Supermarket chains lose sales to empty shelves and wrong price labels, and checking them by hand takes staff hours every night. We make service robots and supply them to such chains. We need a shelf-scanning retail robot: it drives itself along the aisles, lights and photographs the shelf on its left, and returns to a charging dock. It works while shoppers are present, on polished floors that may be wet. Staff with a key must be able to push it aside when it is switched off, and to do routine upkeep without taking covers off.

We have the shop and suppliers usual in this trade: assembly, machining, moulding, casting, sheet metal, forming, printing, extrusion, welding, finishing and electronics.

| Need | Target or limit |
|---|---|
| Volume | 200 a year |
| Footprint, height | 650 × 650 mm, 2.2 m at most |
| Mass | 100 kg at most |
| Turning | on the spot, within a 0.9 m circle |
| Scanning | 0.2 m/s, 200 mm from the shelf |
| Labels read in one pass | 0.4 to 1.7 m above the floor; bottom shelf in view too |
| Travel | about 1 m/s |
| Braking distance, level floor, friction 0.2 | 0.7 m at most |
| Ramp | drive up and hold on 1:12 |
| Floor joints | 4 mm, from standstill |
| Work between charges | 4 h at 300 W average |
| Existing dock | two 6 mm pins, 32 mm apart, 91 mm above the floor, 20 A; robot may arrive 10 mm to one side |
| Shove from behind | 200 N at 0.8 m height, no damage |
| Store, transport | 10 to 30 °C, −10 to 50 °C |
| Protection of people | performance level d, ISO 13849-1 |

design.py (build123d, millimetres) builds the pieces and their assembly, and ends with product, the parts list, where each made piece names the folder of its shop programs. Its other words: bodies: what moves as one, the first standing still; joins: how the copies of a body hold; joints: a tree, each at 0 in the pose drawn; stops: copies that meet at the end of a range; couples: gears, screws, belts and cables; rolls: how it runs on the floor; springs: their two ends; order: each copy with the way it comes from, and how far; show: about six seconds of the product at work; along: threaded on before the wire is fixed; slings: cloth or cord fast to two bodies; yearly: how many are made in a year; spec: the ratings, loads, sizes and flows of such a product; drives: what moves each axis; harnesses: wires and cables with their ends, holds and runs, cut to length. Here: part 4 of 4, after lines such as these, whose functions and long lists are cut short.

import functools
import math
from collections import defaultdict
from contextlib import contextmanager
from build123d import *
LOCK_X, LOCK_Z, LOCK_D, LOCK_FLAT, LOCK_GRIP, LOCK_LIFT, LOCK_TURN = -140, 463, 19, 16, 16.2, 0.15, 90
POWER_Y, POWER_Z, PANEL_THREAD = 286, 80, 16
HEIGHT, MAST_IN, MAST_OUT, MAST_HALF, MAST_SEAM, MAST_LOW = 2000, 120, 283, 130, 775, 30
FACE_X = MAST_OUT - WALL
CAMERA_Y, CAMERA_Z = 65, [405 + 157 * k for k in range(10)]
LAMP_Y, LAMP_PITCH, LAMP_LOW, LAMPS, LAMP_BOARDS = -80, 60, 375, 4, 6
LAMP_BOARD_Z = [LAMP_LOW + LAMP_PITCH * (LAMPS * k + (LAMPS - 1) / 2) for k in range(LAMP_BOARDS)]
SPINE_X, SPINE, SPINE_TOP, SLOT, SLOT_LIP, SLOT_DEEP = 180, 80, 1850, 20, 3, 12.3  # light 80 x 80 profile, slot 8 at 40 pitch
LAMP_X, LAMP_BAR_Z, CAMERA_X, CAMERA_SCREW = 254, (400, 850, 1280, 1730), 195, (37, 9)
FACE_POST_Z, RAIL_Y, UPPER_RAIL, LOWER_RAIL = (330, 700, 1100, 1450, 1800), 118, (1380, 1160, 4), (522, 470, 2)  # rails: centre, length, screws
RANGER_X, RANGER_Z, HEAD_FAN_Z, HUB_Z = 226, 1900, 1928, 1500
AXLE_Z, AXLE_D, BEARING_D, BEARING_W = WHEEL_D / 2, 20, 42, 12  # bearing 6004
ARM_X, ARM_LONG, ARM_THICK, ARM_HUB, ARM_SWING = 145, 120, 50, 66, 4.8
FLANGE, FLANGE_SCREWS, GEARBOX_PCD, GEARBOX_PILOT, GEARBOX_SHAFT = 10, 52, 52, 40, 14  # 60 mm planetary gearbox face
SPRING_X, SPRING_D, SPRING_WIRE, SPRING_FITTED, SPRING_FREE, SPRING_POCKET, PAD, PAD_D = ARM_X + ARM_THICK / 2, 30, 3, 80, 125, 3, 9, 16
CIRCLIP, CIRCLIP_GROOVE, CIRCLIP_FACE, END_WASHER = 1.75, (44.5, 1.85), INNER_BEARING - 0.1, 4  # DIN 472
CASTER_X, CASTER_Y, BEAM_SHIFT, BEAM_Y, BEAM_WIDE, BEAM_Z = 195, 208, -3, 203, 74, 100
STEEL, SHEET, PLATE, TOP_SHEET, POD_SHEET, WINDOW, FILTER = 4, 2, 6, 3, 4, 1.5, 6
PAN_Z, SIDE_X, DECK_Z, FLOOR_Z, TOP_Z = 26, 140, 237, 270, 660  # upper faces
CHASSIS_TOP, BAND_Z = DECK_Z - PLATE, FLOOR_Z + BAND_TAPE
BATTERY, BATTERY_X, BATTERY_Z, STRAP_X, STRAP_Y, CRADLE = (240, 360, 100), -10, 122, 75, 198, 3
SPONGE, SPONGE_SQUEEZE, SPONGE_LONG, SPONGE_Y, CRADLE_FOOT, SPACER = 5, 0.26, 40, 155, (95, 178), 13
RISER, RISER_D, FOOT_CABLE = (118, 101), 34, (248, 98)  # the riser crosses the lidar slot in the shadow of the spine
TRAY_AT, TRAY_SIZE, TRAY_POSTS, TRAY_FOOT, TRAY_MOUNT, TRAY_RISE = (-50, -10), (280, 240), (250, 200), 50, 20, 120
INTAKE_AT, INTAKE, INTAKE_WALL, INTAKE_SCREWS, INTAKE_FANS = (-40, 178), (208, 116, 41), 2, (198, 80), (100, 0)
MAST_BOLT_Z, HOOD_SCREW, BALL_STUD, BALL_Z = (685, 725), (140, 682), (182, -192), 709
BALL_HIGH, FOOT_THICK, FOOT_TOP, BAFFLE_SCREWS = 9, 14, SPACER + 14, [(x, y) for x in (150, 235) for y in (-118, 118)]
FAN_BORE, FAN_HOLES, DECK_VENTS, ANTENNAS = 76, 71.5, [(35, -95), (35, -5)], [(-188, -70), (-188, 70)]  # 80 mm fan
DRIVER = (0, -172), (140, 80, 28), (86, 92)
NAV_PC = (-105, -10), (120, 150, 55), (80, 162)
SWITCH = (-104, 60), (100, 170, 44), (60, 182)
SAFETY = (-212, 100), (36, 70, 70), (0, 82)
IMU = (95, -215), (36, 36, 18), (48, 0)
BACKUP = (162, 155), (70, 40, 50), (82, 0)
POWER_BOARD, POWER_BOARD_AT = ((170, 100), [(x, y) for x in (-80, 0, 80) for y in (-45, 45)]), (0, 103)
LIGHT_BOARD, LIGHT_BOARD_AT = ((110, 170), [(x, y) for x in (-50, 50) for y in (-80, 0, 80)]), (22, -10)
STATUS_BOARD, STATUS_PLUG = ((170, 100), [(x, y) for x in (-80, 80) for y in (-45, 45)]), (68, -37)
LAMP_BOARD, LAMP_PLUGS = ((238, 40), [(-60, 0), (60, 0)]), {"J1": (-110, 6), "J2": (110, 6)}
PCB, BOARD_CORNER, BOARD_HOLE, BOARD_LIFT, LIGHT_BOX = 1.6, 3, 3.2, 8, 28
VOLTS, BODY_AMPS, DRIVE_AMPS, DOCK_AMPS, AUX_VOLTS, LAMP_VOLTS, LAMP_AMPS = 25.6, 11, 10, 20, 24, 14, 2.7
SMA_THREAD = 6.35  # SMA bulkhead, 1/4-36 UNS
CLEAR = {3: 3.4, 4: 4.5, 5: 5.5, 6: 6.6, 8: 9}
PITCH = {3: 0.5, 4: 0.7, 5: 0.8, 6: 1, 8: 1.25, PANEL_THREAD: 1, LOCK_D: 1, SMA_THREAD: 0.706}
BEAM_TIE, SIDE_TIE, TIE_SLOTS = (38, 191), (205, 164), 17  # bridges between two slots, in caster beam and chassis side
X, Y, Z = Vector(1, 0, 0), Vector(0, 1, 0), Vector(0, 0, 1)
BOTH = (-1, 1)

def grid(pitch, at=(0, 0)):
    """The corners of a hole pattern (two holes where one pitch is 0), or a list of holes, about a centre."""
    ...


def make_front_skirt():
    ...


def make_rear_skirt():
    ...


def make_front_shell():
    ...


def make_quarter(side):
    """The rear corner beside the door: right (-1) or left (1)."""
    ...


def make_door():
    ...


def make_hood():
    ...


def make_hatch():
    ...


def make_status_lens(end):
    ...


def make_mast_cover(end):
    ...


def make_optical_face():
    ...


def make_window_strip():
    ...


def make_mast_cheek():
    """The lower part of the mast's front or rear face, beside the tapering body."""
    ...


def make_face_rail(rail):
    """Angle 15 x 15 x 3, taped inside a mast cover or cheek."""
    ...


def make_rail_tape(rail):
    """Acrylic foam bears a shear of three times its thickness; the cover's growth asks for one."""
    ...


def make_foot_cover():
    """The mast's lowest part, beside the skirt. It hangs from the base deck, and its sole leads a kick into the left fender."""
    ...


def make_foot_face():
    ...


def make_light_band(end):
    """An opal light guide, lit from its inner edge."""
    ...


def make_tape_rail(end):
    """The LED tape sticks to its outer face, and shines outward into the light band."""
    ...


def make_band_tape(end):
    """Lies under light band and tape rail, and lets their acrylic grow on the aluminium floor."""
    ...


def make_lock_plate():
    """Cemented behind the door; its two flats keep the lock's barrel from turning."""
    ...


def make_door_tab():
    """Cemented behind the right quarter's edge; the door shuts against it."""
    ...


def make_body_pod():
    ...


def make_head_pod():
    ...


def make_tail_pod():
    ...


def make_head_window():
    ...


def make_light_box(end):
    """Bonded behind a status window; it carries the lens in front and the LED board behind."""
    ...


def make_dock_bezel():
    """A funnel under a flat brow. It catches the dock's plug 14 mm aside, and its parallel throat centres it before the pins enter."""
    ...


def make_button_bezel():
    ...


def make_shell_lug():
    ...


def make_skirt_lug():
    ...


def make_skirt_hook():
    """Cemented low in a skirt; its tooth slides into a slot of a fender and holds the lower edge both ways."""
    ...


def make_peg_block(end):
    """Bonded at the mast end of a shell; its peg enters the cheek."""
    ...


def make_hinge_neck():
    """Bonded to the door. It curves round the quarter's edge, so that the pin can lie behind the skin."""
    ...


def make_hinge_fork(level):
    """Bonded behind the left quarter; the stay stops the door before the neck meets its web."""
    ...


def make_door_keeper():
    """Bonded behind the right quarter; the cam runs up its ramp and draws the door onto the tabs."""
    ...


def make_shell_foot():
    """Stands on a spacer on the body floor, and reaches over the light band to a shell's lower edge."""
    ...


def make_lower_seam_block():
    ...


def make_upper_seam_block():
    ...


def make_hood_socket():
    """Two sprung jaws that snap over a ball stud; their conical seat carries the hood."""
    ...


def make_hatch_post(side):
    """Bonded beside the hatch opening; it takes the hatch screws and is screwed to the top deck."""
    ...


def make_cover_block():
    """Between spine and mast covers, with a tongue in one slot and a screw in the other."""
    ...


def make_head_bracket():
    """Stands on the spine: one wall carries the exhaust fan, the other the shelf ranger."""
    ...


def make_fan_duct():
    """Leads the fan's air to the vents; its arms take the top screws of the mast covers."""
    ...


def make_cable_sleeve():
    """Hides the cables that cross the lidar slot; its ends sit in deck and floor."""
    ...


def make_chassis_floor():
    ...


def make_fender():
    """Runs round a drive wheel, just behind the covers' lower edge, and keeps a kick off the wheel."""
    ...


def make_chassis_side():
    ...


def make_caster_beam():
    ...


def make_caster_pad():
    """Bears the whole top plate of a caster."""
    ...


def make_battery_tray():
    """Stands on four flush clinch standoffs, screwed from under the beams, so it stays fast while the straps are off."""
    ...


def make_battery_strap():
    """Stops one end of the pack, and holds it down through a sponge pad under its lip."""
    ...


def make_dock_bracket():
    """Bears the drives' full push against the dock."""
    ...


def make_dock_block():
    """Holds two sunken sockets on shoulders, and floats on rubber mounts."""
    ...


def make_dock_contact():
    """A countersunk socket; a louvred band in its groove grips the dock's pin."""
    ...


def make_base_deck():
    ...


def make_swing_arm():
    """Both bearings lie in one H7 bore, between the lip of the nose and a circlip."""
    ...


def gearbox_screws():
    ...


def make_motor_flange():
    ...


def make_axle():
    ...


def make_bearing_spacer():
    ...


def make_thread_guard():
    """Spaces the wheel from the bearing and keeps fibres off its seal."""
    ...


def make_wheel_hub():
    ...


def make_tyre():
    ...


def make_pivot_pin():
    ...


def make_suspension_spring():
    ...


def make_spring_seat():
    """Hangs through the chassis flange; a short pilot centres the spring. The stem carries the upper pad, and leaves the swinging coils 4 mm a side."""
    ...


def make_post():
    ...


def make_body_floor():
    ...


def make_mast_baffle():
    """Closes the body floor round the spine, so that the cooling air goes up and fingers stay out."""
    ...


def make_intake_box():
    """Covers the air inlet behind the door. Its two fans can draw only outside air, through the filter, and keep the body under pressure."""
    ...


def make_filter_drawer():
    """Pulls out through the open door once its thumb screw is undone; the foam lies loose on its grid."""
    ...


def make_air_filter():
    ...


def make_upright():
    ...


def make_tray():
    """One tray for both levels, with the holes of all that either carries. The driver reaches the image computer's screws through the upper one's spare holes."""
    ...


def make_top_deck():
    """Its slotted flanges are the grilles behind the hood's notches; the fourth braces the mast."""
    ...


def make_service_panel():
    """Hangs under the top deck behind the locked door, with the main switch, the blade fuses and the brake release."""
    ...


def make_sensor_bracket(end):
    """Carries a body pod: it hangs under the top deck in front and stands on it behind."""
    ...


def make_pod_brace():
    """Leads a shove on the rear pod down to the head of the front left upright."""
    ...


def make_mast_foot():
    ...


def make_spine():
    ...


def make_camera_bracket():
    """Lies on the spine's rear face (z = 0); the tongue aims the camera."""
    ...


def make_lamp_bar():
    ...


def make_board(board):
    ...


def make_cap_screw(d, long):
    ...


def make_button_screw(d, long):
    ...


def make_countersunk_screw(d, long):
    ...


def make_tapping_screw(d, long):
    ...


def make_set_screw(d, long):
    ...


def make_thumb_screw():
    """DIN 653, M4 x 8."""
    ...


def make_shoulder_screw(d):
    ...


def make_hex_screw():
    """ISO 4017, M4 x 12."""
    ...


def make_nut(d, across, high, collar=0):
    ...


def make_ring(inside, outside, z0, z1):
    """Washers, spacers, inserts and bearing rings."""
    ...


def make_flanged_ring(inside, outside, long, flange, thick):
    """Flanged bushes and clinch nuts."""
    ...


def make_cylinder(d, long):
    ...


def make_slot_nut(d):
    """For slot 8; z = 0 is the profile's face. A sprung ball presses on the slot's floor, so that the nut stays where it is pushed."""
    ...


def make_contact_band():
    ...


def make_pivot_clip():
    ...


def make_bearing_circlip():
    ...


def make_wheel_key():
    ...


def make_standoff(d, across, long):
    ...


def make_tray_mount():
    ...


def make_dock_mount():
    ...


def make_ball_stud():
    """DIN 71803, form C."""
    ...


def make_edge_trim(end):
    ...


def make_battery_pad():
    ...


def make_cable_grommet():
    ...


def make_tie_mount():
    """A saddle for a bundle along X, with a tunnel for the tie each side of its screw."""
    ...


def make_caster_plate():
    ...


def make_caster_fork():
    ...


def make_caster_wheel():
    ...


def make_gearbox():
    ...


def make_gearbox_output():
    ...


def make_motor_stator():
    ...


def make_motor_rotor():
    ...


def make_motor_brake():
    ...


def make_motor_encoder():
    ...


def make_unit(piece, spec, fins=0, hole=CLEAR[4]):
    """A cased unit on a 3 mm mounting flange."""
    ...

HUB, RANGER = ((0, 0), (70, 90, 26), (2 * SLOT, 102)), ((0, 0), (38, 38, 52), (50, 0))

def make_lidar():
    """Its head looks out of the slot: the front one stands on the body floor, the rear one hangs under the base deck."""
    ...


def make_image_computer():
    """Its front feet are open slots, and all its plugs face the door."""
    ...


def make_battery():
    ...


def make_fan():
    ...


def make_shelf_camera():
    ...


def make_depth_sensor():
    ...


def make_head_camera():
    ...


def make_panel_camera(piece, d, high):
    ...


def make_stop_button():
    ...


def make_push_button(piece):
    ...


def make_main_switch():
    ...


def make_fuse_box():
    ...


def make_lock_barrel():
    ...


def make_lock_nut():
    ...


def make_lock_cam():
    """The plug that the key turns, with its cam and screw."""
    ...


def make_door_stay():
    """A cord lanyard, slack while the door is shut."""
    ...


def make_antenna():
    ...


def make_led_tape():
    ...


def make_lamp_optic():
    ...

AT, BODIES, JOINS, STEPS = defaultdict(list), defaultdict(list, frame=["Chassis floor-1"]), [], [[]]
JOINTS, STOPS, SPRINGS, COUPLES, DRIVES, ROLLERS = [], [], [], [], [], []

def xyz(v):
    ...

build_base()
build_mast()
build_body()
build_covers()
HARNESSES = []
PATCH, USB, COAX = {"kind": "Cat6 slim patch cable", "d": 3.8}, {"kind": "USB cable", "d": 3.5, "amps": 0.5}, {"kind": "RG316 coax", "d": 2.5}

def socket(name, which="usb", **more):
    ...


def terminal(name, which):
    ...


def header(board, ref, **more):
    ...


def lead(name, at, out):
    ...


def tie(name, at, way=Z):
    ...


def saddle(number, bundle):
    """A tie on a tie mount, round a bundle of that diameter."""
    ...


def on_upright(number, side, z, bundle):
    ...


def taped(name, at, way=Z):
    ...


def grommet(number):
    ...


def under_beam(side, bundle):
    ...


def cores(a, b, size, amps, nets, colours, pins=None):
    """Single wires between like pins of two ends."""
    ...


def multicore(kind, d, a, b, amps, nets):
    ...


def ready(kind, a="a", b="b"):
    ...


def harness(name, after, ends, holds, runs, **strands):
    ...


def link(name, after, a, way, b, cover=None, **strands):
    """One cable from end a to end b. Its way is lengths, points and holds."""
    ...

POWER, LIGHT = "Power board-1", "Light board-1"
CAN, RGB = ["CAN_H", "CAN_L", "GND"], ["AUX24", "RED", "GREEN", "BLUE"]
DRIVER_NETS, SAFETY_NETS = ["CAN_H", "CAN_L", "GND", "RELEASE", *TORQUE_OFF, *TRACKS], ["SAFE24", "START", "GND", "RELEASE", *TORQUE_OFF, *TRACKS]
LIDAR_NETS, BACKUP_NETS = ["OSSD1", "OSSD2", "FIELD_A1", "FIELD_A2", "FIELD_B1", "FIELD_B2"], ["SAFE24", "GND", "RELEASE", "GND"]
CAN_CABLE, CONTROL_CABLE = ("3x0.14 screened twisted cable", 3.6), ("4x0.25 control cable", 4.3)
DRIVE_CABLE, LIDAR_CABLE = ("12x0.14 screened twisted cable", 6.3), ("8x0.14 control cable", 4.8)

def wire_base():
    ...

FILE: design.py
def wire_body():
    nav, image, switch, relay, deck = "Navigation computer-1", "Image computer-1", "Network switch-1", "Safety relay-1", "@top deck"
    rear_lidar, front_lidar = "Lidar-1", "Lidar-2"
    fields = lambda end: ["SAFE24", "GND", *(f"{end}_{net}" for net in LIDAR_NETS)]
    main, fuses = "Main switch-1", "Fuse box-1"
    harness("Riser", LIGHT,
            {"pack": socket("Battery-1", "power"), "bms": socket("Battery-1", "data"), "inlet": header(POWER, "J1"), "gauge": header(POWER, "J10", keyed="label"), "fused": header(POWER, "J11"),
             "feed": header(POWER, "J4"), "safety": header(POWER, "J6", keyed="label"), "can": header(POWER, "J8", keyed="label"), "release": header(POWER, "J9"),
             "lidar": socket(rear_lidar, "safety"), "scan": socket(rear_lidar, "net"),
             "light": header(LIGHT, "J1"), "bus": socket(nav, "can"), "map": socket(nav, "rear lidar"), "backup": socket("Brake supply-1", "line"),
             "outputs": socket(relay, "drives"), "fields": socket(relay, "rear lidar", keyed="label"),
             "switch": terminal(main, "in"), "fuses": terminal(fuses, "out")},
            {"right beam": under_beam(-1, 9.2), "beam": under_beam(1, 16), "side": tie("Chassis side-1", (SIDE_X - STEEL - 9.5, *SIDE_TIE), Y),
             "upright": on_upright(4, -Y, 400, 19), "panel": on_upright(4, -Y, 520, 9.5), "post": on_upright(2, -Y, 455, 12)},
            [{"via": ["pack", 145, [-48, 220, 165], [-42, 226, 108], [-39, 208, 93], "right beam"], "cover": "braid"}, ["right beam", 76, [-52, 148, 86], "inlet"],
             ["bms", 100, [-48, 208, 135], [-40, 210, 108], "right beam", 85, [-42, 152, 82], "gauge"],
             ["right beam", 135, [-28, 158, 92], [0, 148, 92], [28, 158, 92], "beam"], ["fused", 160, [-35, 125, 88], [20, 135, 92], "beam"],
             ["feed", 70, "beam"], ["safety", 71, "beam"], ["can", 100, "beam"], ["release", 80, "beam"],
             {"via": ["beam", 205, [46, 236, 99], [82, 262, 128], [119, 240, 158], "side", 325, [124, 140, 172], [122, 104, 215], [*RISER, 270], [92, 127, 350], "upright"], "cover": "braid"},
             ["lidar", 205, [0, 222, 135], [60, 246, 140], [112, 240, 160], "side"], ["scan", 175, [28, 242, 126], [80, 254, 138], [116, 238, 160], "side"],
             {"via": ["upright", 200, [72, 122, 490], [52, 88, 526], "light"], "cover": "ties"},
             ["upright", 300, [60, 136, 470], [-85, 122, 488], "bus"], ["upright", 255, [60, 138, 462], [-65, 128, 482], "map"],
             ["upright", 195, [98, 134, 440], [134, 148, 420], "backup"], {"via": ["upright", 370, [45, 142, 485], [-120, 142, 520], "post"], "cover": "braid"},
             {"via": ["upright", 123, "panel"], "cover": "braid"}, ["panel", 170, [80, 110, 565], [58, 76, 600], "switch"], ["panel", 200, [60, 118, 562], [-10, 100, 578], "fuses"],
             ["post", 130, "outputs"], ["post", 135, "fields"]],
            wires=[["GND", "pack.1", "inlet.1", "AWG12 silicone black", BODY_AMPS + DRIVE_AMPS], ["BAT", "pack.2", "switch.1", "AWG12 silicone red", BODY_AMPS + DRIVE_AMPS],
                   ["CHARGE", "inlet.2", "switch.2", "AWG12 silicone orange", DOCK_AMPS],
                   ["BODY", "fuses.1", "fused.1", "AWG16 silicone brown", BODY_AMPS], ["MOTIVE", "fuses.2", "fused.2", "AWG16 silicone violet", DRIVE_AMPS],
                   *cores("feed", "light", "AWG16 silicone", BODY_AMPS / 2, ["+24V", "+24V", "GND", "GND"], "red red black black")],
            cables=[multicore(*CAN_CABLE, "bms", "gauge", 0.05, CAN), multicore(*CAN_CABLE, "can", "bus", 0.05, CAN), multicore(*DRIVE_CABLE, "safety", "outputs", 0.6, SAFETY_NETS),
                    multicore(*CONTROL_CABLE, "release", "backup", 0.6, BACKUP_NETS),
                    multicore(*LIDAR_CABLE, "lidar", "fields", 0.2, fields("rear")), ready(PATCH, "scan", "map")])
    supply = lambda net, size, amps: cores("a", "b", size, amps, [net, "GND"], "red black")
    link("Lidar safety lead", LIGHT, socket(front_lidar, "safety"), [295, [-45, -216, 385], [-150, -200, 330], [-196, -150, 286], saddle(18, 4.8), 235, [-205, -20, 330], [-212, 50, 385]],
         socket(relay, "front lidar", keyed="label"), cables=[multicore(*LIDAR_CABLE, "a", "b", 0.2, fields("front"))])
    link("Lidar cable", LIGHT, socket(front_lidar, "net"), [275, [-15, -215, 430], [-105, -165, 480]], socket(nav, "lidar"), cables=[ready(PATCH)])
    link("Inertial sensor cable", LIGHT, socket("Inertial sensor-1"), [130, on_upright(3, -Y, 425, 3.5), 240, [50, -182, 475], [-60, -150, 482]], socket(nav, "imu"), cables=[ready(USB)])
    link("Foot camera cable", LIGHT, socket("Port camera-1"), [135, [225, 75, 145], grommet(1), FLOOR_Z + PLATE - DECK_Z, grommet(2), 330, [215, 102, 345], [130, 100, 378], [72, 110, 372], [46, 136, 366]], socket(image, "foot"), cables=[ready(USB)])
    link("Image computer lead", LIGHT, header(LIGHT, "J2"), [215, [10, 75, 518], [14, 122, 480], [15, 118, 412]], socket(image, "power"), "twisted", wires=supply("IMAGE24", "AWG18", 4.3))
    link("Navigation computer lead", LIGHT, header(LIGHT, "J3"), [115, [-22, 72, 515], [-50, 95, 502]], socket(nav, "power"), "twisted", wires=supply("NAV24", "AWG20", 1.8))
    link("Serial lead", LIGHT, header(LIGHT, "J12"), [36], socket(nav, "serial"), wires=cores("a", "b", "AWG26", 0.01, ["GND", "TX", "RX"], "black green white"))
    link("Band lead", LIGHT, header(LIGHT, "J10"), [250, [85, 40, 505], [106, 130, 470], on_upright(4, X, 375, 3.5), 165, [112, 178, 330], [135, 205, 305], [135, 245, 298]],
         lead("LED tape-1", (135, 255.3, BAND_Z + 10), Z), "sleeve", wires=cores("a", "b", "AWG24", 0.6, RGB, "black red green blue"))
    roof, fans = FLOOR_Z + INTAKE[2], list(enumerate(grid(INTAKE_FANS, INTAKE_AT), 1))
    harness("Fans", LIGHT,
            {name: end for k, (x, y) in fans for name, end in ((f"plug {k}", header(LIGHT, f"J{4 + k}")), (f"fan {k}", lead(f"Fan-{1 + k}", (x + 25, y - 40, roof + 6), -Y)))},
            {"high": on_upright(4, -X, 490, 3), "low": on_upright(4, -X, 350, 3), "roof": taped("Intake box-1", (56, 125, roof + 1.6), X)},
            [["plug 1", 180, [64, 90, 535], "high"], ["plug 2", 160, [66, 96, 530], "high"], ["high", 143, "low", 65, "roof"], ["roof", 135, [-40, 123, roof + 3], "fan 1"], ["roof", 29, "fan 2"]],
            wires=[wire for k, _ in fans for wire in cores(f"plug {k}", f"fan {k}", "AWG26", 0.1, ["FAN24", "GND"], "red black")])

    link("Switch lead", deck, header(LIGHT, "J4"), [270, [-45, -100, 600], [-62, -98, 665]], socket(switch, "power"), "twisted", wires=supply("NET24", "AWG20", 1.8))
    link("Navigation network cable", deck, socket(nav, "net"), [105, on_upright(1, X, 570, 3.8), 190, [-125, -110, 660]], socket(switch, "navigation"), cables=[ready(PATCH)])
    link("Image network cable", deck, socket(image, "net"), [140, [-110, 140, 400], on_upright(2, X, 470, 3.8), 335, [-135, 140, 560], [-90, 122, 630], [-22, 122, 638], [-4, 124, 665]], socket(switch, "image"), cables=[ready(PATCH)])
    link("Front pod cable", deck, socket(nav, "front"), [225, [-85, -150, 530], [-40, -205, 610]], socket("Depth sensor-1"), cables=[ready(USB)])
    link("Rear pod cable", deck, socket(nav, "rear"), [115, on_upright(2, X, 570, 3.5), 320, [-120, 152, 632], [-22, 140, 642], [-2, 140, 665], taped("Rear sensor bracket-1", (20, 192.2, 750)), 160, [10, 160, 830]], socket("Depth sensor-2"), cables=[ready(USB)])
    for k, at in enumerate(ANTENNAS, 1):
        link(f"Antenna cable {k}", deck, socket(nav, f"wifi {k}"), [116], {"on": f"Antenna-{k}", "by": "SMA", "at": [*at, TOP_Z - 12], "out": [0, 0, -1], "row": [1, 0, 0]}, cables=[ready(COAX)])
    colours = cores("a", "b", "AWG24", 0.12, RGB, "black red green blue")
    # The loop under the hood lets it rise clear of the mast before the plug is pulled
    link("Front status lead", deck, header(LIGHT, "J8"), [135, on_upright(3, -X, 570, 3.5), 235, [-35, -140, 630], [-48, -132, 662], taped("Top deck-1", (5, -145, TOP_Z + 2), X),
         380, [60, -135, 670], [85, -60, 690], [55, -35, 730], [52, -145, 745]], header("Status board-2", "J1"), "sleeve", wires=colours)
    link("Rear status lead", "@rear shell", header(LIGHT, "J9"), [170, [55, 100, 505], [106, 130, 495], on_upright(4, X, 530, 3.5), 200, [108, 200, 556],
         saddle(20, 3.5), 175, [124, 214, 440], [84, 200, 468]], header("Status board-1", "J1"), "sleeve", wires=colours)
    link("Panel links", "@service panel", terminal(main, "out"), [120, [-5, 85, 614]], terminal(fuses, "in"),
         wires=[["BUS", "a.1", "b.1", "AWG12 silicone red", BODY_AMPS + DRIVE_AMPS], ["CHARGE_BUS", "a.2", "b.2", "AWG12 silicone orange", DOCK_AMPS]])
    harness("Release lead", "@service panel", {"supply": socket("Brake supply-1", "button"), "switch": terminal(main, "off"), "button": socket("Release button-1", "contact")},
            {"low": on_upright(4, Y, 410, 3), "high": on_upright(4, Y, 505, 3), "fork": {"at": [40, 135, 548], "along": [1, 0, 0]}},
            [{"via": ["supply", 160, [150, 172, 375], [100, 184, 385], "low", 97, "high", 90, [66, 176, 528], "fork"], "cover": "twisted"}, ["fork", 55, "button"], ["fork", 80, [26, 102, 570], "switch"]],
            wires=[["BACKUP", "supply.1", "switch.1", "AWG24 red", 0.6], ["ARMED", "switch.2", "button.1", "AWG24 yellow", 0.6], ["RELEASE", "button.2", "supply.2", "AWG24 white", 0.6]])


def wire_mast():
    rail = cores("a", "b", "AWG20 silicone", LAMP_AMPS, ["LAMP+", "LAMP-"], "red black")
    lamp = lambda k, ref: header(f"Lamp board-{k}", ref, out=[0, 1, 0])
    link("Lamp lead", LIGHT, header(LIGHT, "J11"), [205, [105, -45, 510], saddle(4, 3.5), 195, [190, -52, 325], [240, -45, 320], [258, -30, 340]], lamp(1, "J2"), "twisted", wires=rail)
    for k, z in enumerate(LAMP_BOARD_Z[:-1], 1):
        link(f"Lamp jumper {k}", f"Lamp optic-{LAMP_BOARDS}", lamp(k, "J1"), [49, [LAMP_X + 4, -38, z + LAMPS * LAMP_PITCH / 2]], lamp(k + 1, "J2"), wires=rail)

    # The camera cables climb the spine from the top deck; each leaves the trunk at the tie before its camera. The stop button's lead climbs with them
    numbers = range(1, len(CAMERA_Z) + 1)
    ends = {f"{name} {k}": end for k in numbers for name, end in (("port", socket("Network switch-1", f"camera {k}")), ("camera", socket(f"Shelf camera-{k}", "net")))}
    ends.update(stop=socket("Stop button-1", "contacts"), relay=socket("Safety relay-1", "stop"))
    holds = {"upright": on_upright(2, -X, 550, CONTROL_CABLE[1]), "deck": saddle(19, 15.3), "tie 1": saddle(10, PATCH["d"])}
    runs = [*([f"port {k}", 115 if k % 5 < 2 else 109, "deck"] for k in numbers), ["deck", 240, [130, 54, 650], [142, 52, 562], "tie 1", 105, "camera 1"],
            ["deck", 180, [125, 72, 650], [140, 72, 580], "camera 2"], ["deck", 125, "camera 3"], {"via": ["deck", 170, [132, 56, 715], "tie 4"], "cover": "ties"},
            ["relay", 210, "upright"], ["upright", 352, [-184, 138, 605], [-110, 110, 638], [-16, 112, 641], [8, 117, 662], [38, 98, 680], "deck"]]
    for k, z in zip(numbers[3:], CAMERA_Z[3:]):
        holds[f"tie {k}"] = saddle(7 + k, 1.25 * PATCH["d"] * math.sqrt(len(numbers) + 1 - k + (k < 6)))
        runs.append([f"tie {k}", 105, [152, 64, z - 25], f"camera {k}"])
        if k < len(numbers):
            runs.append({"via": [f"tie {k}", 168, [144, 50, z], f"tie {k + 1}"], "cover": "ties"})
    runs.append(["tie 5", 210, [162, 90, 1010], [186, 72, 1105], "stop"])
    harness("Cameras", "@top deck", ends, holds, runs, cables=[*(ready(PATCH, f"port {k}", f"camera {k}") for k in numbers),
                                                               multicore(*CONTROL_CABLE, "stop", "relay", 0.02, ["STOP_A1", "STOP_A2", "STOP_B1", "STOP_B2"])])

    hub, heads = "USB hub-1", {"tail": "Depth sensor-4", "dome": "Dome camera-1", "depth": "Depth sensor-3", "head": "Head camera-1", "ranger": "Shelf ranger-1"}
    harness("Mast", "@top deck",
            {"computer": socket("Navigation computer-1", "hub"), "up": socket(hub, "up"), "light": header(LIGHT, "J7"), "fan": lead("Fan-1", (152, -40, HEAD_FAN_Z - 25), -Y),
             "feed": header(LIGHT, "J13"), "supply": socket(hub, "power"),
             **{name + " port": socket(hub, name) for name in heads}, **{name: socket(unit) for name, unit in heads.items()}},
            {"root": saddle(5, 7), "low": saddle(6, 5), "middle": saddle(7, 5), "high": saddle(8, 5), "hub": taped(hub, (150, -67, HUB_Z)),
             "fork": {"at": [170, -54, 1650], "along": [0, 0, 1]}, "top": saddle(9, 9.6)},
            [["computer", 275, [-30, -62, 570], [120, -55, 555], "root"], ["light", 185, [85, -10, 520], [145, -50, 555], "root"], ["feed", 205, [88, 2, 520], [130, -54, 535], [158, -54, 568], "root"],
             {"via": ["root", 203, "low", 203, "middle", 255, "high"], "cover": "ties"}, ["high", 190, "up"], ["high", 250, [176, -96, 1420], "supply"],
             ["high", 262, [146, -70, 1420], "hub", 162, [150, -70, 1580], "fork", 113, "top", 160, [152, -58, 1880], "fan"], *([name + " port", 90, "fork"] for name in heads),
             ["top", 160, [150, -80, 1820], [165, -66, 1860], "dome"], ["top", 245, [195, -70, 1850], [192, -75, 1930], "depth"], ["top", 260, [215, -60, 1850], [222, -62, 1940], "head"],
             ["top", 210, [215, -85, 1830], [242, -70, 1885], "ranger"], ["top", 355, [182, -50, 1870], [185, 0, 1940], [230, 80, 1975], "tail"]],
            wires=cores("light", "fan", "AWG26", 0.1, ["FAN24", "GND"], "red black") + cores("feed", "supply", "AWG24", 0.3, ["HUB24", "GND"], "red black"),
            cables=[ready(USB, "computer", "up"), *(ready(USB, name + " port", name) for name in heads)])
    link("Front port cable", "@top deck", socket(hub, "front port"), [255, [185, -75, 1320], [215, -72, 1230]], socket("Port camera-2"), cables=[ready(USB)])
    link("Rear port cable", "@top deck", socket(hub, "rear port"), [95, [140, -52, 1400], taped("Spine-1", (138.2, 0, 1390), Y), 315, [131, 55, 1388], [145, 95, 1370], [215, 72, 1240]], socket("Port camera-3"), cables=[ready(USB)])


wire_base()
wire_body()
wire_mast()

# ---------------------------------------------------------------- Pieces

WHITE, BLUE, BLACK, GLOW = "#ecece8 plastic", "#2458b0 plastic", "black plastic", "#9dffb8 plastic"
STANDARDS = {"Cap screw": "ISO4762", "Button screw": "ISO7380", "Cover screw": "ISO7380", "Countersunk screw": "ISO10642", "Tapping screw": "TAPPING",
             "Set screw": "ISO4026", "Nut": "ISO4032", "Thin nut": "ISO4035", "Lock nut": "ISO10511", "Clinch nut": "CLINCH", "Clinch standoff": "STANDOFF", "Hex screw": "ISO4017"}
GEARMOTOR = "brushless motor 24 V 125 W with 20:1 planetary gearbox 60 mm, 0.3 N m spring brake and 1024-line encoder"
CASTER = "swivel castor, top plate 60 x 60, 60 x 22 polyurethane, trail 18, 60 kg"
CAM_LOCK = "cam lock 19 x 16, cam 35, 2 keys, keyed alike"


def made(material, finish, *names):
    return {name: {"folder": name.lower().replace(" ", "_"), "material": material, "finish": finish} for name in names}


def bought(name, material, finish, grams, *threads):
    return {"bought": name, "material": material, "finish": finish, "grams": grams, **({"threads": list(threads)} if threads else {})}


def thread(d, z0, z1, at=(0, 0), male=False):
    return {"male": male, "d": d, "pitch": PITCH[d], "from": [*at, z0], "to": [*at, z1]}


def standard(piece):
    kind, size = piece.rsplit(" ", 1)
    return {"bought": f"{STANDARDS[kind]} {size}", **({"finish": "blackened steel"} if kind == "Button screw" else {})}


PIECES = {
    **made("ABS", WHITE, "Front shell", "Right quarter", "Left quarter", "Door", "Hood", "Hatch", "Front mast cover", "Rear mast cover", "Mast cheek", "Door tab", "Lock plate"),
    **made("ABS", BLACK, "Skirt lug", "Skirt hook", "Shell lug", "Lower seam block", "Upper seam block", "Cover block", "Shell foot", "Mast baffle"),
    **made("ABS", BLUE, "Front skirt", "Rear skirt"),
    **made("ABS", BLACK, "Optical face", "Foot face"),
    **made("acrylic", GLOW, "Front status lens", "Rear status lens", "Front light band", "Rear light band"),
    **made("acrylic", "clear", "Window strip"),
    **made("acrylic", WHITE, "Front tape rail", "Rear tape rail"),
    **made("acrylic", BLACK, "Head window"),
    **made("PA12", "#b4b6b6 paint", "Body pod"),
    **made("PA12", "#e2e0d8 paint", "Head pod", "Tail pod"),
    **made("PA12", BLACK, "Dock bezel", "Button bezel", "Cable sleeve", "Fan duct", "Intake box", "Filter drawer"),
    **made("PA12", WHITE, "Front light box", "Rear light box", "Front peg block", "Rear peg block", "Hood socket", "Right hatch post", "Left hatch post"),
    **made("PA12", WHITE, "Hinge neck", "Lower hinge fork", "Upper hinge fork", "Door keeper"),
    **made("structural steel S355", "black paint", "Chassis floor", "Chassis side", "Caster beam", "Fender"),
    **made("structural steel S355", "zinc steel", "Dock bracket"),
    **made("mild steel S235", "zinc steel", "Battery tray", "Battery strap"),
    **made("steel C45", "blackened steel", "Axle"),
    **made("alloy steel 42CrMo4", "blackened steel", "Pivot pin"),
    **made("spring steel", "spring steel", "Suspension spring"),
    **made("aluminium 6061-T6", "aluminium", "Swing arm", "Motor flange", "Bearing spacer", "Thread guard", "Wheel hub", "Spring seat", "Camera bracket", "Caster pad"),
    **made("aluminium 6061-T6", "black paint", "Post", "Mast foot"),
    **made("aluminium 5052-H32", "black paint", "Base deck", "Body floor", "Top deck", "Front sensor bracket", "Rear sensor bracket", "Pod brace"),
    **made("aluminium 5052-H32", "#ecece8 paint", "Foot cover"),
    **made("aluminium 5052-H32", "aluminium", "Tray", "Head bracket", "Service panel"),
    **made("aluminium 6063-T6", "aluminium", "Upright", "Upper face rail", "Lower face rail", "Lamp bar"),
    **made("aluminium 6063-T6", "#202224", "Spine"),
    **made("TPU", "dark grey plastic", "Tyre"),
    **made("acetal (POM)", BLACK, "Dock block"),
    **made("copper", "nickel", "Dock contact"),
    **made("foam", "dark grey", "Air filter"),
    **made("FR4", "green", "Power board", "Light board"),
    **made("FR4", "white", "Status board", "Lamp board"),
    **{piece: standard(piece) for piece in AT if piece.rsplit(" ", 1)[0] in STANDARDS},
    "Insert M3": {"bought": "INSERT M3x5"},
    "Insert M4": {"bought": "INSERT M4x6"},
    "Dowel": {"bought": "ISO2338 6x16"},
    "Pivot clip": {"bought": "DIN6799 9"},
    "Bearing circlip": {**bought("bore circlip DIN 472 42 x 1.75, groove 44.5 x 1.85", "spring steel", "blackened steel", 5.4), "flexible": True},
    "Bearing inner ring": {"bought": "BEARING 6004"},
    "Bearing outer ring": {"bought": "BEARING 6004"},
    **{f"Slot nut M{d}": bought(f"slot nut with spring ball, slot 8, M{d}", "zinc steel", "zinc steel", 9, thread(d, -0.8, -7.5)) for d in (4, 5, 8)},
    "Pivot bush": bought("polymer flange bush, bore 12, outside 14, 15 long", "PA6", "dark grey plastic", 1),
    "Wheel key": bought("parallel key DIN 6885 A 6 x 6 x 18", "steel C45", "steel", 5),
    "Wheel washer": bought("shaft end washer 8.4 x 30 x 4", "zinc steel", "zinc steel", 20),
    "Stop pad": bought("rubber bump stop 16 x 9, self-adhesive", "rubber", "black rubber", 2),
    "Board spacer": bought("nylon spacer 3.2 x 6 x 8", "PA6", "white plastic", 0.2),
    "Spacer": bought("aluminium spacer 6.4 x 14 x 13", "aluminium", "aluminium", 5),
    "Foot sleeve": bought("flanged compression limiter for M6, 8 x 14, flange 13", "brass", "brass", 3),
    "Tray post": bought("hexagon standoff M6 x 120, male-female", "aluminium", "aluminium", 28, thread(6, 0, -8, male=True), thread(6, TRAY_RISE, TRAY_RISE - 12)),
    "Face post": bought("hexagon standoff M5 x 60, 13 across flats, male-female", "aluminium", "aluminium", 23, thread(5, 0, -8, male=True), thread(5, 60, 48)),
    "Tray foot": bought("hexagon standoff M6 x 50, 13 across flats, male-female", "aluminium", "aluminium", 19, thread(6, 0, -8, male=True), thread(6, TRAY_FOOT, TRAY_FOOT - 12)),
    "Tray mount": bought("rubber buffer mount 20 x 20 M6, one stud 10 mm, one tapped hole", "rubber", "black rubber", 18, thread(6, 0, -10, male=True), thread(6, TRAY_MOUNT, TRAY_MOUNT - 7)),
    "Shoulder screw": bought("low-head shoulder screw M4, shoulder 8 x 3.2, head 13", "stainless steel 304", "stainless steel", 5, thread(4, 0, -6, male=True)),
    **{name: bought("low-head shoulder screw M3, shoulder 4 x 3.2, head 7", "stainless steel 304", finish, 0.8, thread(3, 0, -4, male=True))
       for name, finish in (("Face shoulder screw M3", "blackened steel"), ("Cover shoulder screw M3", "stainless steel"))},
    "Face shoulder screw M5": bought("low-head shoulder screw M5, shoulder 6 x 3.2, head 12", "stainless steel 304", "blackened steel", 3.3, thread(5, 0, -7, male=True)),
    "Upper rail tape": bought("double-sided acrylic foam tape 15 x 1.5, 1160 long", "foam", "grey", 19),
    "Lower rail tape": bought("double-sided acrylic foam tape 15 x 1.5, 470 long", "foam", "grey", 8),
    **{f"{which} band tape": bought(f"double-sided acrylic foam tape 14 x 0.5, die-cut to the {which.lower()} band", "foam", "grey", 5) for which in ("Front", "Rear")},
    "Thumb screw": bought("knurled thumb screw DIN 653 M4 x 8", "zinc steel", "zinc steel", 6, thread(4, 0, -8, male=True)),
    "Contact band": {**bought("louvred spring contact band for a 6 mm pin, silver plated, 60 A", "phosphor bronze", "silver", 0.3), "flexible": True},
    "Dock mount": bought("rubber buffer mount 15 x 15 M4, two studs 10 mm", "rubber", "black rubber", 7, thread(4, 0, -10, male=True), thread(4, 15, 25, male=True)),
    "Hood post": bought("hexagon standoff M5 x 40, male-female", "zinc steel", "zinc steel", 17, thread(5, 0, -8, male=True), thread(5, 40, 28)),
    "Ball stud": bought("ball stud DIN 71803 C 8, M5", "zinc steel", "zinc steel", 5, thread(5, 0, -10.2, male=True)),
    "Battery pad": bought("EPDM sponge strip 25 x 5 x 40, self-adhesive", "foam", "black rubber", 0.5),
    "Front edge trim": bought("rubber edge trim for 3 mm sheet, 346 long", "rubber", "black rubber", 7),
    "Rear edge trim": bought("rubber edge trim for 3 mm sheet, 182 long", "rubber", "black rubber", 4),
    "Tie mount": bought("cable tie saddle 24 x 15 for an M4 screw", "PA6", BLACK, 2),
    "Cable grommet": bought("slit rubber grommet for an 18 mm hole and a 3.5 mm cable", "rubber", "black rubber", 3),
    "Panel nut": bought("panel nut M16 x 1", "brass", "nickel", 3, thread(PANEL_THREAD, 0, 3)),
    "Caster plate": bought(CASTER, "zinc steel", "zinc steel", 110),
    "Caster fork": bought(CASTER, "zinc steel", "zinc steel", 170),
    "Caster wheel": bought(CASTER, "PA6", BLACK, 55),
    "Gearbox": bought(GEARMOTOR, "steel", "steel", 600, *(thread(5, -FLANGE, -FLANGE - 10, xyz(place.position)[:2]) for place in gearbox_screws())),
    "Gearbox output": bought(GEARMOTOR, "steel", "steel", 350),
    "Motor stator": bought(GEARMOTOR, "steel", "black paint", 480),
    "Motor rotor": bought(GEARMOTOR, "steel", "steel", 220),
    "Motor brake": bought(GEARMOTOR, "steel", "zinc steel", 200),
    "Motor encoder": bought(GEARMOTOR, "PA6", BLACK, 20),
    "Battery": bought("LiFePO4 battery pack 25.6 V 60 Ah in a steel case, with BMS protection, charge gauge on CAN, thermistor and 30 A fuse", "steel", "#3c4650 paint", 16000),
    "Motor driver": bought("dual brushless motor driver 18 to 36 V, 2 x 15 A peak, CAN, with monitored two-channel safe torque off and brake outputs (PL d), "
                           "quick-stop input, encoder outputs and a diode-coupled brake release input", "aluminium", "#b03028 paint", 350),
    "Safety relay": bought("configurable two-channel safety relay 18 to 32 V 4 W (PL d) with speed monitor, stop delay, reset, feedback and OSSD inputs, and field-select outputs", "PA6", "yellow plastic", 200),
    "Lidar": bought("2D safety lidar 270 deg, 17 to 30 V 4 W, four switched fields, Ethernet and OSSD outputs", "aluminium", "black paint", 280),
    "Brake supply": bought("backup supply 24 V 1 A, 15 Wh, with its own charger for 18 to 32 V, protection, thermistor and fuse, and a loop for an output switch", "aluminium", "dark grey paint", 220),
    "Inertial sensor": bought("6-axis inertial sensor, USB 5 V 0.3 W", "aluminium", "orange paint", 40),
    "Image computer": bought("image computer with GPU and solid-state storage, 9 to 36 V 110 W", "aluminium", "dark grey paint", 4200),
    "Navigation computer": bought("navigation computer with Wi-Fi radio, 9 to 36 V 45 W", "aluminium", "aluminium", 1200),
    "Network switch": bought("12-port gigabit PoE switch, 12 to 36 V 45 W", "steel", "#28486e paint", 800),
    "USB hub": bought("7-port USB 3 hub, self-powered, 24 V 7 W", "aluminium", "dark grey paint", 160),
    "Shelf camera": bought("shelf camera 29 x 29 with processor and focusing C-mount lens, PoE 3 W", "aluminium", "black paint", 150, *(thread(3, 0, 6.5, (CAMERA_SCREW[0], side * CAMERA_SCREW[1])) for side in BOTH)),
    "Shelf ranger": bought("laser ranger 4 m, USB 5 V 1 W", "aluminium", "black paint", 90),
    "Depth sensor": bought("time-of-flight depth sensor 80 x 17, USB 5 V 0.5 W", "PC", BLACK, 15),
    "Head camera": bought("wide-angle navigation camera, USB 5 V 1 W", "aluminium", "black paint", 50),
    "Port camera": bought("panel camera M16, USB 5 V 0.5 W", "aluminium", "black paint", 12, thread(PANEL_THREAD, 0, -18, male=True)),
    "Dome camera": bought("fisheye panel camera M16, dome 35, USB 5 V 0.5 W", "aluminium", "black paint", 25, thread(PANEL_THREAD, 0, -18, male=True)),
    "Antenna": bought("Wi-Fi antenna with SMA bulkhead", "ABS", BLACK, 18, thread(SMA_THREAD, 0, -12, male=True)),
    "Bulkhead nut": bought("panel nut 1/4-36 UNS, 8 across flats", "brass", "nickel", 0.4, thread(SMA_THREAD, 0, 2)),
    "Fan": bought("axial fan 80 x 80 x 25, 24 V 2.4 W, 64 m3/h", "PBT-GF30", BLACK, 74),
    "LED tape": bought("RGB LED tape 8 mm, 24 V 14 W, self-adhesive", "PET", "white plastic", 40),
    "Lamp optic": bought("four-lens LED optic, 22 mm at 60 pitch", "acrylic", "clear", 26),
    "Stop button": bought("one-piece emergency stop switch M16, mushroom 40, 2 NC, 30 V 3 A", "PA6", "red plastic", 26, thread(PANEL_THREAD, 0, -10, male=True)),
    **{name: bought("momentary push switch 16 mm, 36 V 2 A", "aluminium", "black paint", 12, thread(PANEL_THREAD, 0, -10, male=True)) for name in ("Power button", "Release button")},
    "Main switch": bought("rotary main switch 0-1, 48 V DC 32 A, two poles and a positively opened auxiliary contact that is closed at 0, front plate 64 x 64", "PA6", "red plastic", 160),
    "Fuse box": bought("panel fuse box, three blade fuses (15, 15 and 25 A, 58 V) on a common feed, rear screw terminals", "PA6", BLACK, 60),
    "Door stay": bought("braided cord lanyard 1.8 x 350 with two M4 eyelets, 700 N", "polyester cord", "black", 3),
    "Lock barrel": bought(CAM_LOCK, "zinc", "black paint", 18, thread(LOCK_D, 0, -16, male=True)),
    "Lock nut": bought(CAM_LOCK, "zinc steel", "zinc steel", 3, thread(LOCK_D, -2, -5)),
    "Lock cam": bought(CAM_LOCK, "zinc", "zinc steel", 23),
}


def copies(piece, shape):
    return [place * shape for place in AT[piece]]


if __name__ == "__main__":
    assembly = Compound(children=[
        AT["Chassis floor"][0] * make_chassis_floor(),  # Chassis floor-1
        *copies("Chassis side", make_chassis_side()),  # Chassis side
        *copies("Caster beam", make_caster_beam()),  # Caster beam
        AT["Motor driver"][0] * make_unit("Motor driver", DRIVER),  # Motor driver-1
        *copies("Button screw M4x8", make_button_screw(4, 8)),  # Button screw M4x8
        *copies("Pivot pin", make_pivot_pin()),  # Pivot pin
        *copies("Lock nut M10", make_nut(10, 16, 8.4, 3)),  # Lock nut M10
        *copies("Stop pad", make_cylinder(PAD_D, PAD)),  # Stop pad
        *copies("Swing arm", make_swing_arm()),  # Swing arm
        *copies("Pivot bush", make_flanged_ring(12, 14, 15, 20, 1)),  # Pivot bush
        *copies("Axle", make_axle()),  # Axle
        *copies("Bearing outer ring", make_ring(27.1, BEARING_D, 0, BEARING_W)),  # Bearing outer ring
        *copies("Bearing inner ring", make_ring(AXLE_D, 27, 0, BEARING_W)),  # Bearing inner ring
        *copies("Bearing spacer", make_bearing_spacer()),  # Bearing spacer
        *copies("Bearing circlip", make_bearing_circlip()),  # Bearing circlip
        *copies("Thread guard", make_thread_guard()),  # Thread guard
        *copies("Wheel key", make_wheel_key()),  # Wheel key
        *copies("Wheel hub", make_wheel_hub()),  # Wheel hub
        *copies("Tyre", make_tyre()),  # Tyre
        *copies("Wheel washer", make_ring(8.4, 30, 0, END_WASHER)),  # Wheel washer
        *copies("Button screw M8x20", make_button_screw(8, 20)),  # Button screw M8x20
        *copies("Gearbox", make_gearbox()),  # Gearbox
        *copies("Gearbox output", make_gearbox_output()),  # Gearbox output
        *copies("Motor stator", make_motor_stator()),  # Motor stator
        *copies("Motor rotor", make_motor_rotor()),  # Motor rotor
        *copies("Motor brake", make_motor_brake()),  # Motor brake
        *copies("Motor encoder", make_motor_encoder()),  # Motor encoder
        *copies("Motor flange", make_motor_flange()),  # Motor flange
        *copies("Cap screw M5x12", make_cap_screw(5, 12)),  # Cap screw M5x12
        *copies("Cap screw M5x20", make_cap_screw(5, 20)),  # Cap screw M5x20
        *copies("Set screw M5x6", make_set_screw(5, 6)),  # Set screw M5x6
        *copies("Pivot clip", make_pivot_clip()),  # Pivot clip
        *copies("Suspension spring", make_suspension_spring()),  # Suspension spring
        *copies("Spring seat", make_spring_seat()),  # Spring seat
        *copies("Caster pad", make_caster_pad()),  # Caster pad
        *copies("Caster plate", make_caster_plate()),  # Caster plate
        *copies("Caster fork", make_caster_fork()),  # Caster fork
        *copies("Caster wheel", make_caster_wheel()),  # Caster wheel
        *copies("Button screw M6x25", make_button_screw(6, 25)),  # Button screw M6x25
        *copies("Fender", make_fender()),  # Fender
        AT["Dock bracket"][0] * make_dock_bracket(),  # Dock bracket-1
        AT["Dock block"][0] * make_dock_block(),  # Dock block-1
        *copies("Dock contact", make_dock_contact()),  # Dock contact
        *copies("Contact band", make_contact_band()),  # Contact band
        *copies("Thin nut M5", make_nut(5, 8, 2.5)),  # Thin nut M5
        *copies("Lock nut M5", make_nut(5, 8, 4.7, 1.5)),  # Lock nut M5
        *copies("Dock mount", make_dock_mount()),  # Dock mount
        *copies("Lock nut M4", make_nut(4, 7, 3.2, 1.8)),  # Lock nut M4
        *copies("Board spacer", make_ring(3.2, 6, 0, BOARD_LIFT)),  # Board spacer
        AT["Power board"][0] * make_board(POWER_BOARD),  # Power board-1
        *copies("Cap screw M3x14", make_cap_screw(3, 14)),  # Cap screw M3x14
        *copies("Tie mount", make_tie_mount()),  # Tie mount
        *copies("Spacer", make_ring(6.4, 14, 0, SPACER)),  # Spacer
        AT["Battery tray"][0] * make_battery_tray(),  # Battery tray-1
        *copies("Clinch standoff M6x16", make_ring(6, 8.7, 0, BATTERY_Z - BEAM_Z - PLATE)),  # Clinch standoff M6x16
        *copies("Clinch nut M6", make_flanged_ring(6, 8.7, 0.9, 11, 4)),  # Clinch nut M6
        *copies("Button screw M6x16", make_button_screw(6, 16)),  # Button screw M6x16
        AT["Battery"][0] * make_battery(),  # Battery-1
        *copies("Battery pad", make_battery_pad()),  # Battery pad
        *copies("Battery strap", make_battery_strap()),  # Battery strap
        *copies("Hex screw M4x12", make_hex_screw()),  # Hex screw M4x12
        AT["Base deck"][0] * make_base_deck(),  # Base deck-1
        *copies("Lock nut M8", make_nut(8, 13, 6.8, 2.4)),  # Lock nut M8
        AT["Spine"][0] * make_spine(),  # Spine-1
        AT["Mast foot"][0] * make_mast_foot(),  # Mast foot-1
        *copies("Countersunk screw M8x30", make_countersunk_screw(8, 30)),  # Countersunk screw M8x30
        *copies("Dowel", make_cylinder(6, 16)),  # Dowel
        *copies("Slot nut M5", make_slot_nut(5)),  # Slot nut M5
        *copies("Slot nut M4", make_slot_nut(4)),  # Slot nut M4
        *copies("Slot nut M8", make_slot_nut(8)),  # Slot nut M8
        *copies("Camera bracket", make_camera_bracket()),  # Camera bracket
        *copies("Shelf camera", make_shelf_camera()),  # Shelf camera
        *copies("Cap screw M3x16", make_cap_screw(3, 16)),  # Cap screw M3x16
        *copies("Cap screw M5x16", make_cap_screw(5, 16)),  # Cap screw M5x16
        AT["Lamp bar"][0] * make_lamp_bar(),  # Lamp bar-1
        *copies("Lamp board", make_board(LAMP_BOARD)),  # Lamp board
        *copies("Button screw M3x6", make_button_screw(3, 6)),  # Button screw M3x6
        *copies("Lamp optic", make_lamp_optic()),  # Lamp optic
        *copies("Face post", make_standoff(5, 13, FACE_X - SPINE_X - SPINE / 2)),  # Face post
        AT["USB hub"][0] * make_unit("USB hub", HUB),  # USB hub-1
        *copies("Button screw M4x12", make_button_screw(4, 12)),  # Button screw M4x12
        *copies("Cover block", make_cover_block()),  # Cover block
        *copies("Insert M3", make_ring(3, 4, -5, 0)),  # Insert M3
        AT["Head bracket"][0] * make_head_bracket(),  # Head bracket-1
        AT["Fan duct"][0] * make_fan_duct(),  # Fan duct-1
        *copies("Insert M4", make_ring(4, 5, -6, 0)),  # Insert M4
        *copies("Fan", make_fan()),  # Fan
        *copies("Cap screw M4x35", make_cap_screw(4, 35)),  # Cap screw M4x35
        AT["Shelf ranger"][0] * make_unit("Shelf ranger", RANGER, hole=CLEAR[3]),  # Shelf ranger-1

        *copies("Button screw M3x8", make_button_screw(3, 8)),  # Button screw M3x8
        *copies("Cap screw M8x35", make_cap_screw(8, 35)),  # Cap screw M8x35
        *copies("Cable grommet", make_cable_grommet()),  # Cable grommet
        AT["Foot cover"][0] * make_foot_cover(),  # Foot cover-1
        AT["Foot face"][0] * make_foot_face(),  # Foot face-1
        *copies("Port camera", make_panel_camera("Port camera", 20, 1)),  # Port camera
        *copies("Panel nut", make_nut(PANEL_THREAD, 19, 3)),  # Panel nut
        *copies("Post", make_post()),  # Post
        AT["Cable sleeve"][0] * make_cable_sleeve(),  # Cable sleeve-1
        AT["Body floor"][0] * make_body_floor(),  # Body floor-1
        *copies("Upright", make_upright()),  # Upright
        *copies("Tray foot", make_standoff(6, 13, TRAY_FOOT)),  # Tray foot
        *copies("Tray mount", make_tray_mount()),  # Tray mount
        *copies("Button screw M6x12", make_button_screw(6, 12)),  # Button screw M6x12
        AT["Air filter"][0] * make_air_filter(),  # Air filter-1
        AT["Intake box"][0] * make_intake_box(),  # Intake box-1
        AT["Filter drawer"][0] * make_filter_drawer(),  # Filter drawer-1
        AT["Thumb screw"][0] * make_thumb_screw(),  # Thumb screw-1
        AT["Front band tape"][0] * make_band_tape(-1),  # Front band tape-1
        AT["Rear band tape"][0] * make_band_tape(1),  # Rear band tape-1
        AT["Front tape rail"][0] * make_tape_rail(-1),  # Front tape rail-1
        AT["Rear tape rail"][0] * make_tape_rail(1),  # Rear tape rail-1
        AT["Front light band"][0] * make_light_band(-1),  # Front light band-1
        AT["Rear light band"][0] * make_light_band(1),  # Rear light band-1
        AT["LED tape"][0] * make_led_tape(),  # LED tape-1
        *copies("Cap screw M8x55", make_cap_screw(8, 55)),  # Cap screw M8x55
        *copies("Lidar", make_lidar()),  # Lidar
        AT["Brake supply"][0] * make_unit("Brake supply", BACKUP),  # Brake supply-1
        AT["Inertial sensor"][0] * make_unit("Inertial sensor", IMU),  # Inertial sensor-1
        AT["Safety relay"][0] * make_unit("Safety relay", SAFETY),  # Safety relay-1
        *copies("Lower seam block", make_lower_seam_block()),  # Lower seam block
        *copies("Button screw M4x20", make_button_screw(4, 20)),  # Button screw M4x20
        *copies("Shell foot", make_shell_foot()),  # Shell foot
        *copies("Foot sleeve", make_flanged_ring(6.4, 8, FOOT_THICK, 13, 1)),  # Foot sleeve
        *copies("Cap screw M6x35", make_cap_screw(6, 35)),  # Cap screw M6x35
        AT["Mast baffle"][0] * make_mast_baffle(),  # Mast baffle-1
        *copies("Tray", make_tray()),  # Tray
        *copies("Clinch nut M4", make_flanged_ring(4, 5.4, 0.9, 7.9, 2)),  # Clinch nut M4
        *copies("Tray post", make_standoff(6, 10, TRAY_RISE)),  # Tray post
        *copies("Shoulder screw", make_shoulder_screw(4)),  # Shoulder screw
        AT["Image computer"][0] * make_image_computer(),  # Image computer-1
        *copies("Clinch nut M3", make_flanged_ring(3, 4.2, 0.9, 6.3, 1.5)),  # Clinch nut M3
        AT["Navigation computer"][0] * make_unit("Navigation computer", NAV_PC, fins=8),  # Navigation computer-1
        AT["Light board"][0] * make_board(LIGHT_BOARD),  # Light board-1
        AT["Top deck"][0] * make_top_deck(),  # Top deck-1
        AT["Front sensor bracket"][0] * make_sensor_bracket(-1),  # Front sensor bracket-1
        *copies("Button screw M4x10", make_button_screw(4, 10)),  # Button screw M4x10
        AT["Front edge trim"][0] * make_edge_trim(-1),  # Front edge trim-1
        *copies("Body pod", make_body_pod()),  # Body pod
        *copies("Depth sensor", make_depth_sensor()),  # Depth sensor
        *copies("Tapping screw 2.9x13", make_tapping_screw(2.9, 13)),  # Tapping screw 2.9x13
        AT["Rear sensor bracket"][0] * make_sensor_bracket(1),  # Rear sensor bracket-1
        AT["Rear edge trim"][0] * make_edge_trim(1),  # Rear edge trim-1
        AT["Pod brace"][0] * make_pod_brace(),  # Pod brace-1
        AT["Button screw M4x14"][0] * make_button_screw(4, 14),  # Button screw M4x14-1
        *copies("Cap screw M4x30", make_cap_screw(4, 30)),  # Cap screw M4x30
        *copies("Upper seam block", make_upper_seam_block()),  # Upper seam block
        AT["Network switch"][0] * make_unit("Network switch", SWITCH),  # Network switch-1
        *copies("Antenna", make_antenna()),  # Antenna
        *copies("Bulkhead nut", make_nut(SMA_THREAD, 8, 2)),  # Bulkhead nut
        *copies("Hood post", make_standoff(5, 8, BALL_Z - BALL_HIGH - TOP_Z)),  # Hood post
        *copies("Nut M5", make_nut(5, 8, 4.7)),  # Nut M5
        *copies("Ball stud", make_ball_stud()),  # Ball stud
        *copies("Button screw M8x12", make_button_screw(8, 12)),  # Button screw M8x12
        AT["Service panel"][0] * make_service_panel(),  # Service panel-1
        AT["Main switch"][0] * make_main_switch(),  # Main switch-1
        AT["Fuse box"][0] * make_fuse_box(),  # Fuse box-1
        AT["Front mast cover"][0] * make_mast_cover(-1),  # Front mast cover-1
        *copies("Upper rail tape", make_rail_tape(UPPER_RAIL)),  # Upper rail tape
        *copies("Upper face rail", make_face_rail(UPPER_RAIL)),  # Upper face rail
        AT["Head pod"][0] * make_head_pod(),  # Head pod-1
        AT["Head camera"][0] * make_head_camera(),  # Head camera-1
        *copies("Tapping screw 2.9x9.5", make_tapping_screw(2.9, 9.5)),  # Tapping screw 2.9x9.5
        AT["Head window"][0] * make_head_window(),  # Head window-1
        AT["Dome camera"][0] * make_panel_camera("Dome camera", 35, 12),  # Dome camera-1
        AT["Rear mast cover"][0] * make_mast_cover(1),  # Rear mast cover-1
        AT["Tail pod"][0] * make_tail_pod(),  # Tail pod-1
        AT["Optical face"][0] * make_optical_face(),  # Optical face-1
        *copies("Window strip", make_window_strip()),  # Window strip
        *copies("Mast cheek", make_mast_cheek()),  # Mast cheek
        *copies("Lower rail tape", make_rail_tape(LOWER_RAIL)),  # Lower rail tape
        *copies("Lower face rail", make_face_rail(LOWER_RAIL)),  # Lower face rail
        *copies("Face shoulder screw M3", make_shoulder_screw(3)),  # Face shoulder screw M3
        *copies("Face shoulder screw M5", make_shoulder_screw(5)),  # Face shoulder screw M5
        *copies("Button screw M5x10", make_button_screw(5, 10)),  # Button screw M5x10
        AT["Front skirt"][0] * make_front_skirt(),  # Front skirt-1
        *copies("Skirt lug", make_skirt_lug()),  # Skirt lug
        *copies("Skirt hook", make_skirt_hook()),  # Skirt hook
        AT["Dock bezel"][0] * make_dock_bezel(),  # Dock bezel-1
        AT["Rear skirt"][0] * make_rear_skirt(),  # Rear skirt-1
        AT["Button bezel"][0] * make_button_bezel(),  # Button bezel-1
        AT["Stop button"][0] * make_stop_button(),  # Stop button-1
        AT["Power button"][0] * make_push_button("Power button"),  # Power button-1
        AT["Release button"][0] * make_push_button("Release button"),  # Release button-1
        AT["Left quarter"][0] * make_quarter(1),  # Left quarter-1
        *copies("Shell lug", make_shell_lug()),  # Shell lug
        AT["Rear peg block"][0] * make_peg_block(1),  # Rear peg block-1
        AT["Lower hinge fork"][0] * make_hinge_fork(0),  # Lower hinge fork-1
        AT["Upper hinge fork"][0] * make_hinge_fork(1),  # Upper hinge fork-1
        AT["Door"][0] * make_door(),  # Door-1
        AT["Rear light box"][0] * make_light_box(1),  # Rear light box-1
        *copies("Status board", make_board(STATUS_BOARD)),  # Status board
        AT["Rear status lens"][0] * make_status_lens(1),  # Rear status lens-1
        *copies("Hinge neck", make_hinge_neck()),  # Hinge neck
        AT["Lock plate"][0] * make_lock_plate(),  # Lock plate-1
        AT["Lock barrel"][0] * make_lock_barrel(),  # Lock barrel-1
        AT["Lock nut"][0] * make_lock_nut(),  # Lock nut-1
        AT["Lock cam"][0] * make_lock_cam(),  # Lock cam-1
        *copies("Cap screw M4x50", make_cap_screw(4, 50)),  # Cap screw M4x50
        AT["Right quarter"][0] * make_quarter(-1),  # Right quarter-1
        *copies("Door tab", make_door_tab()),  # Door tab
        AT["Door keeper"][0] * make_door_keeper(),  # Door keeper-1
        AT["Door stay"][0] * make_door_stay(),  # Door stay-1
        AT["Front shell"][0] * make_front_shell(),  # Front shell-1
        AT["Front peg block"][0] * make_peg_block(-1),  # Front peg block-1
        *copies("Cover screw M3x8", make_button_screw(3, 8)),  # Cover screw M3x8
        AT["Hood"][0] * make_hood(),  # Hood-1
        AT["Front light box"][0] * make_light_box(-1),  # Front light box-1
        AT["Front status lens"][0] * make_status_lens(-1),  # Front status lens-1
        *copies("Hood socket", make_hood_socket()),  # Hood socket
        AT["Right hatch post"][0] * make_hatch_post(-1),  # Right hatch post-1
        AT["Left hatch post"][0] * make_hatch_post(1),  # Left hatch post-1
        AT["Hatch"][0] * make_hatch(),  # Hatch-1
        *copies("Cover shoulder screw M3", make_shoulder_screw(3)),  # Cover shoulder screw M3
    ])

SWIVELS = [joint["name"] for joint in JOINTS if joint["name"].endswith("swivel")]

product = {
    "name": "Shelf-scanning retail robot",
    "yearly": 200,
    "pieces": PIECES,
    "bodies": dict(BODIES),
    "joins": JOINS,
    "joints": JOINTS,
    "stops": STOPS,
    "springs": SPRINGS,
    "slings": [["Door stay-1", "frame", "door"]],
    "couples": COUPLES,
    "drives": DRIVES,
    "rolls": {"along": [0, -1, 0], "wheels": ROLLERS},
    "harnesses": HARNESSES,
    "order": STEPS[0],
    "show": [
        {"light": True, "seconds": 0.5},
        {"move": {"roll": 500}, "seconds": 2.5, "steady": True},
        {"move": {"left arm": ARM_SWING, "right arm": ARM_SWING, "roll": 560}, "seconds": 0.4},
        {"move": {"left arm": 0, "right arm": 0, "roll": 620}, "seconds": 0.4},
        {"move": {swivel: 180 for swivel in SWIVELS}, "seconds": 0.8},
        {"move": {"roll": 200}, "seconds": 2},
    ],
    "spec": {"size": [556, 583, HEIGHT], "grams": 91000, "volts": VOLTS, "watts": 300, "run_hours": 4,
             # Both drives stalled against the dock, and a shove on the rear sensor pod
             "loads": [{"on": "Dock block-1", "newtons": 320, "way": [0, 1, 0]}, {"on": "Body pod-2", "newtons": 200, "way": [0, -1, 0]}]},
}
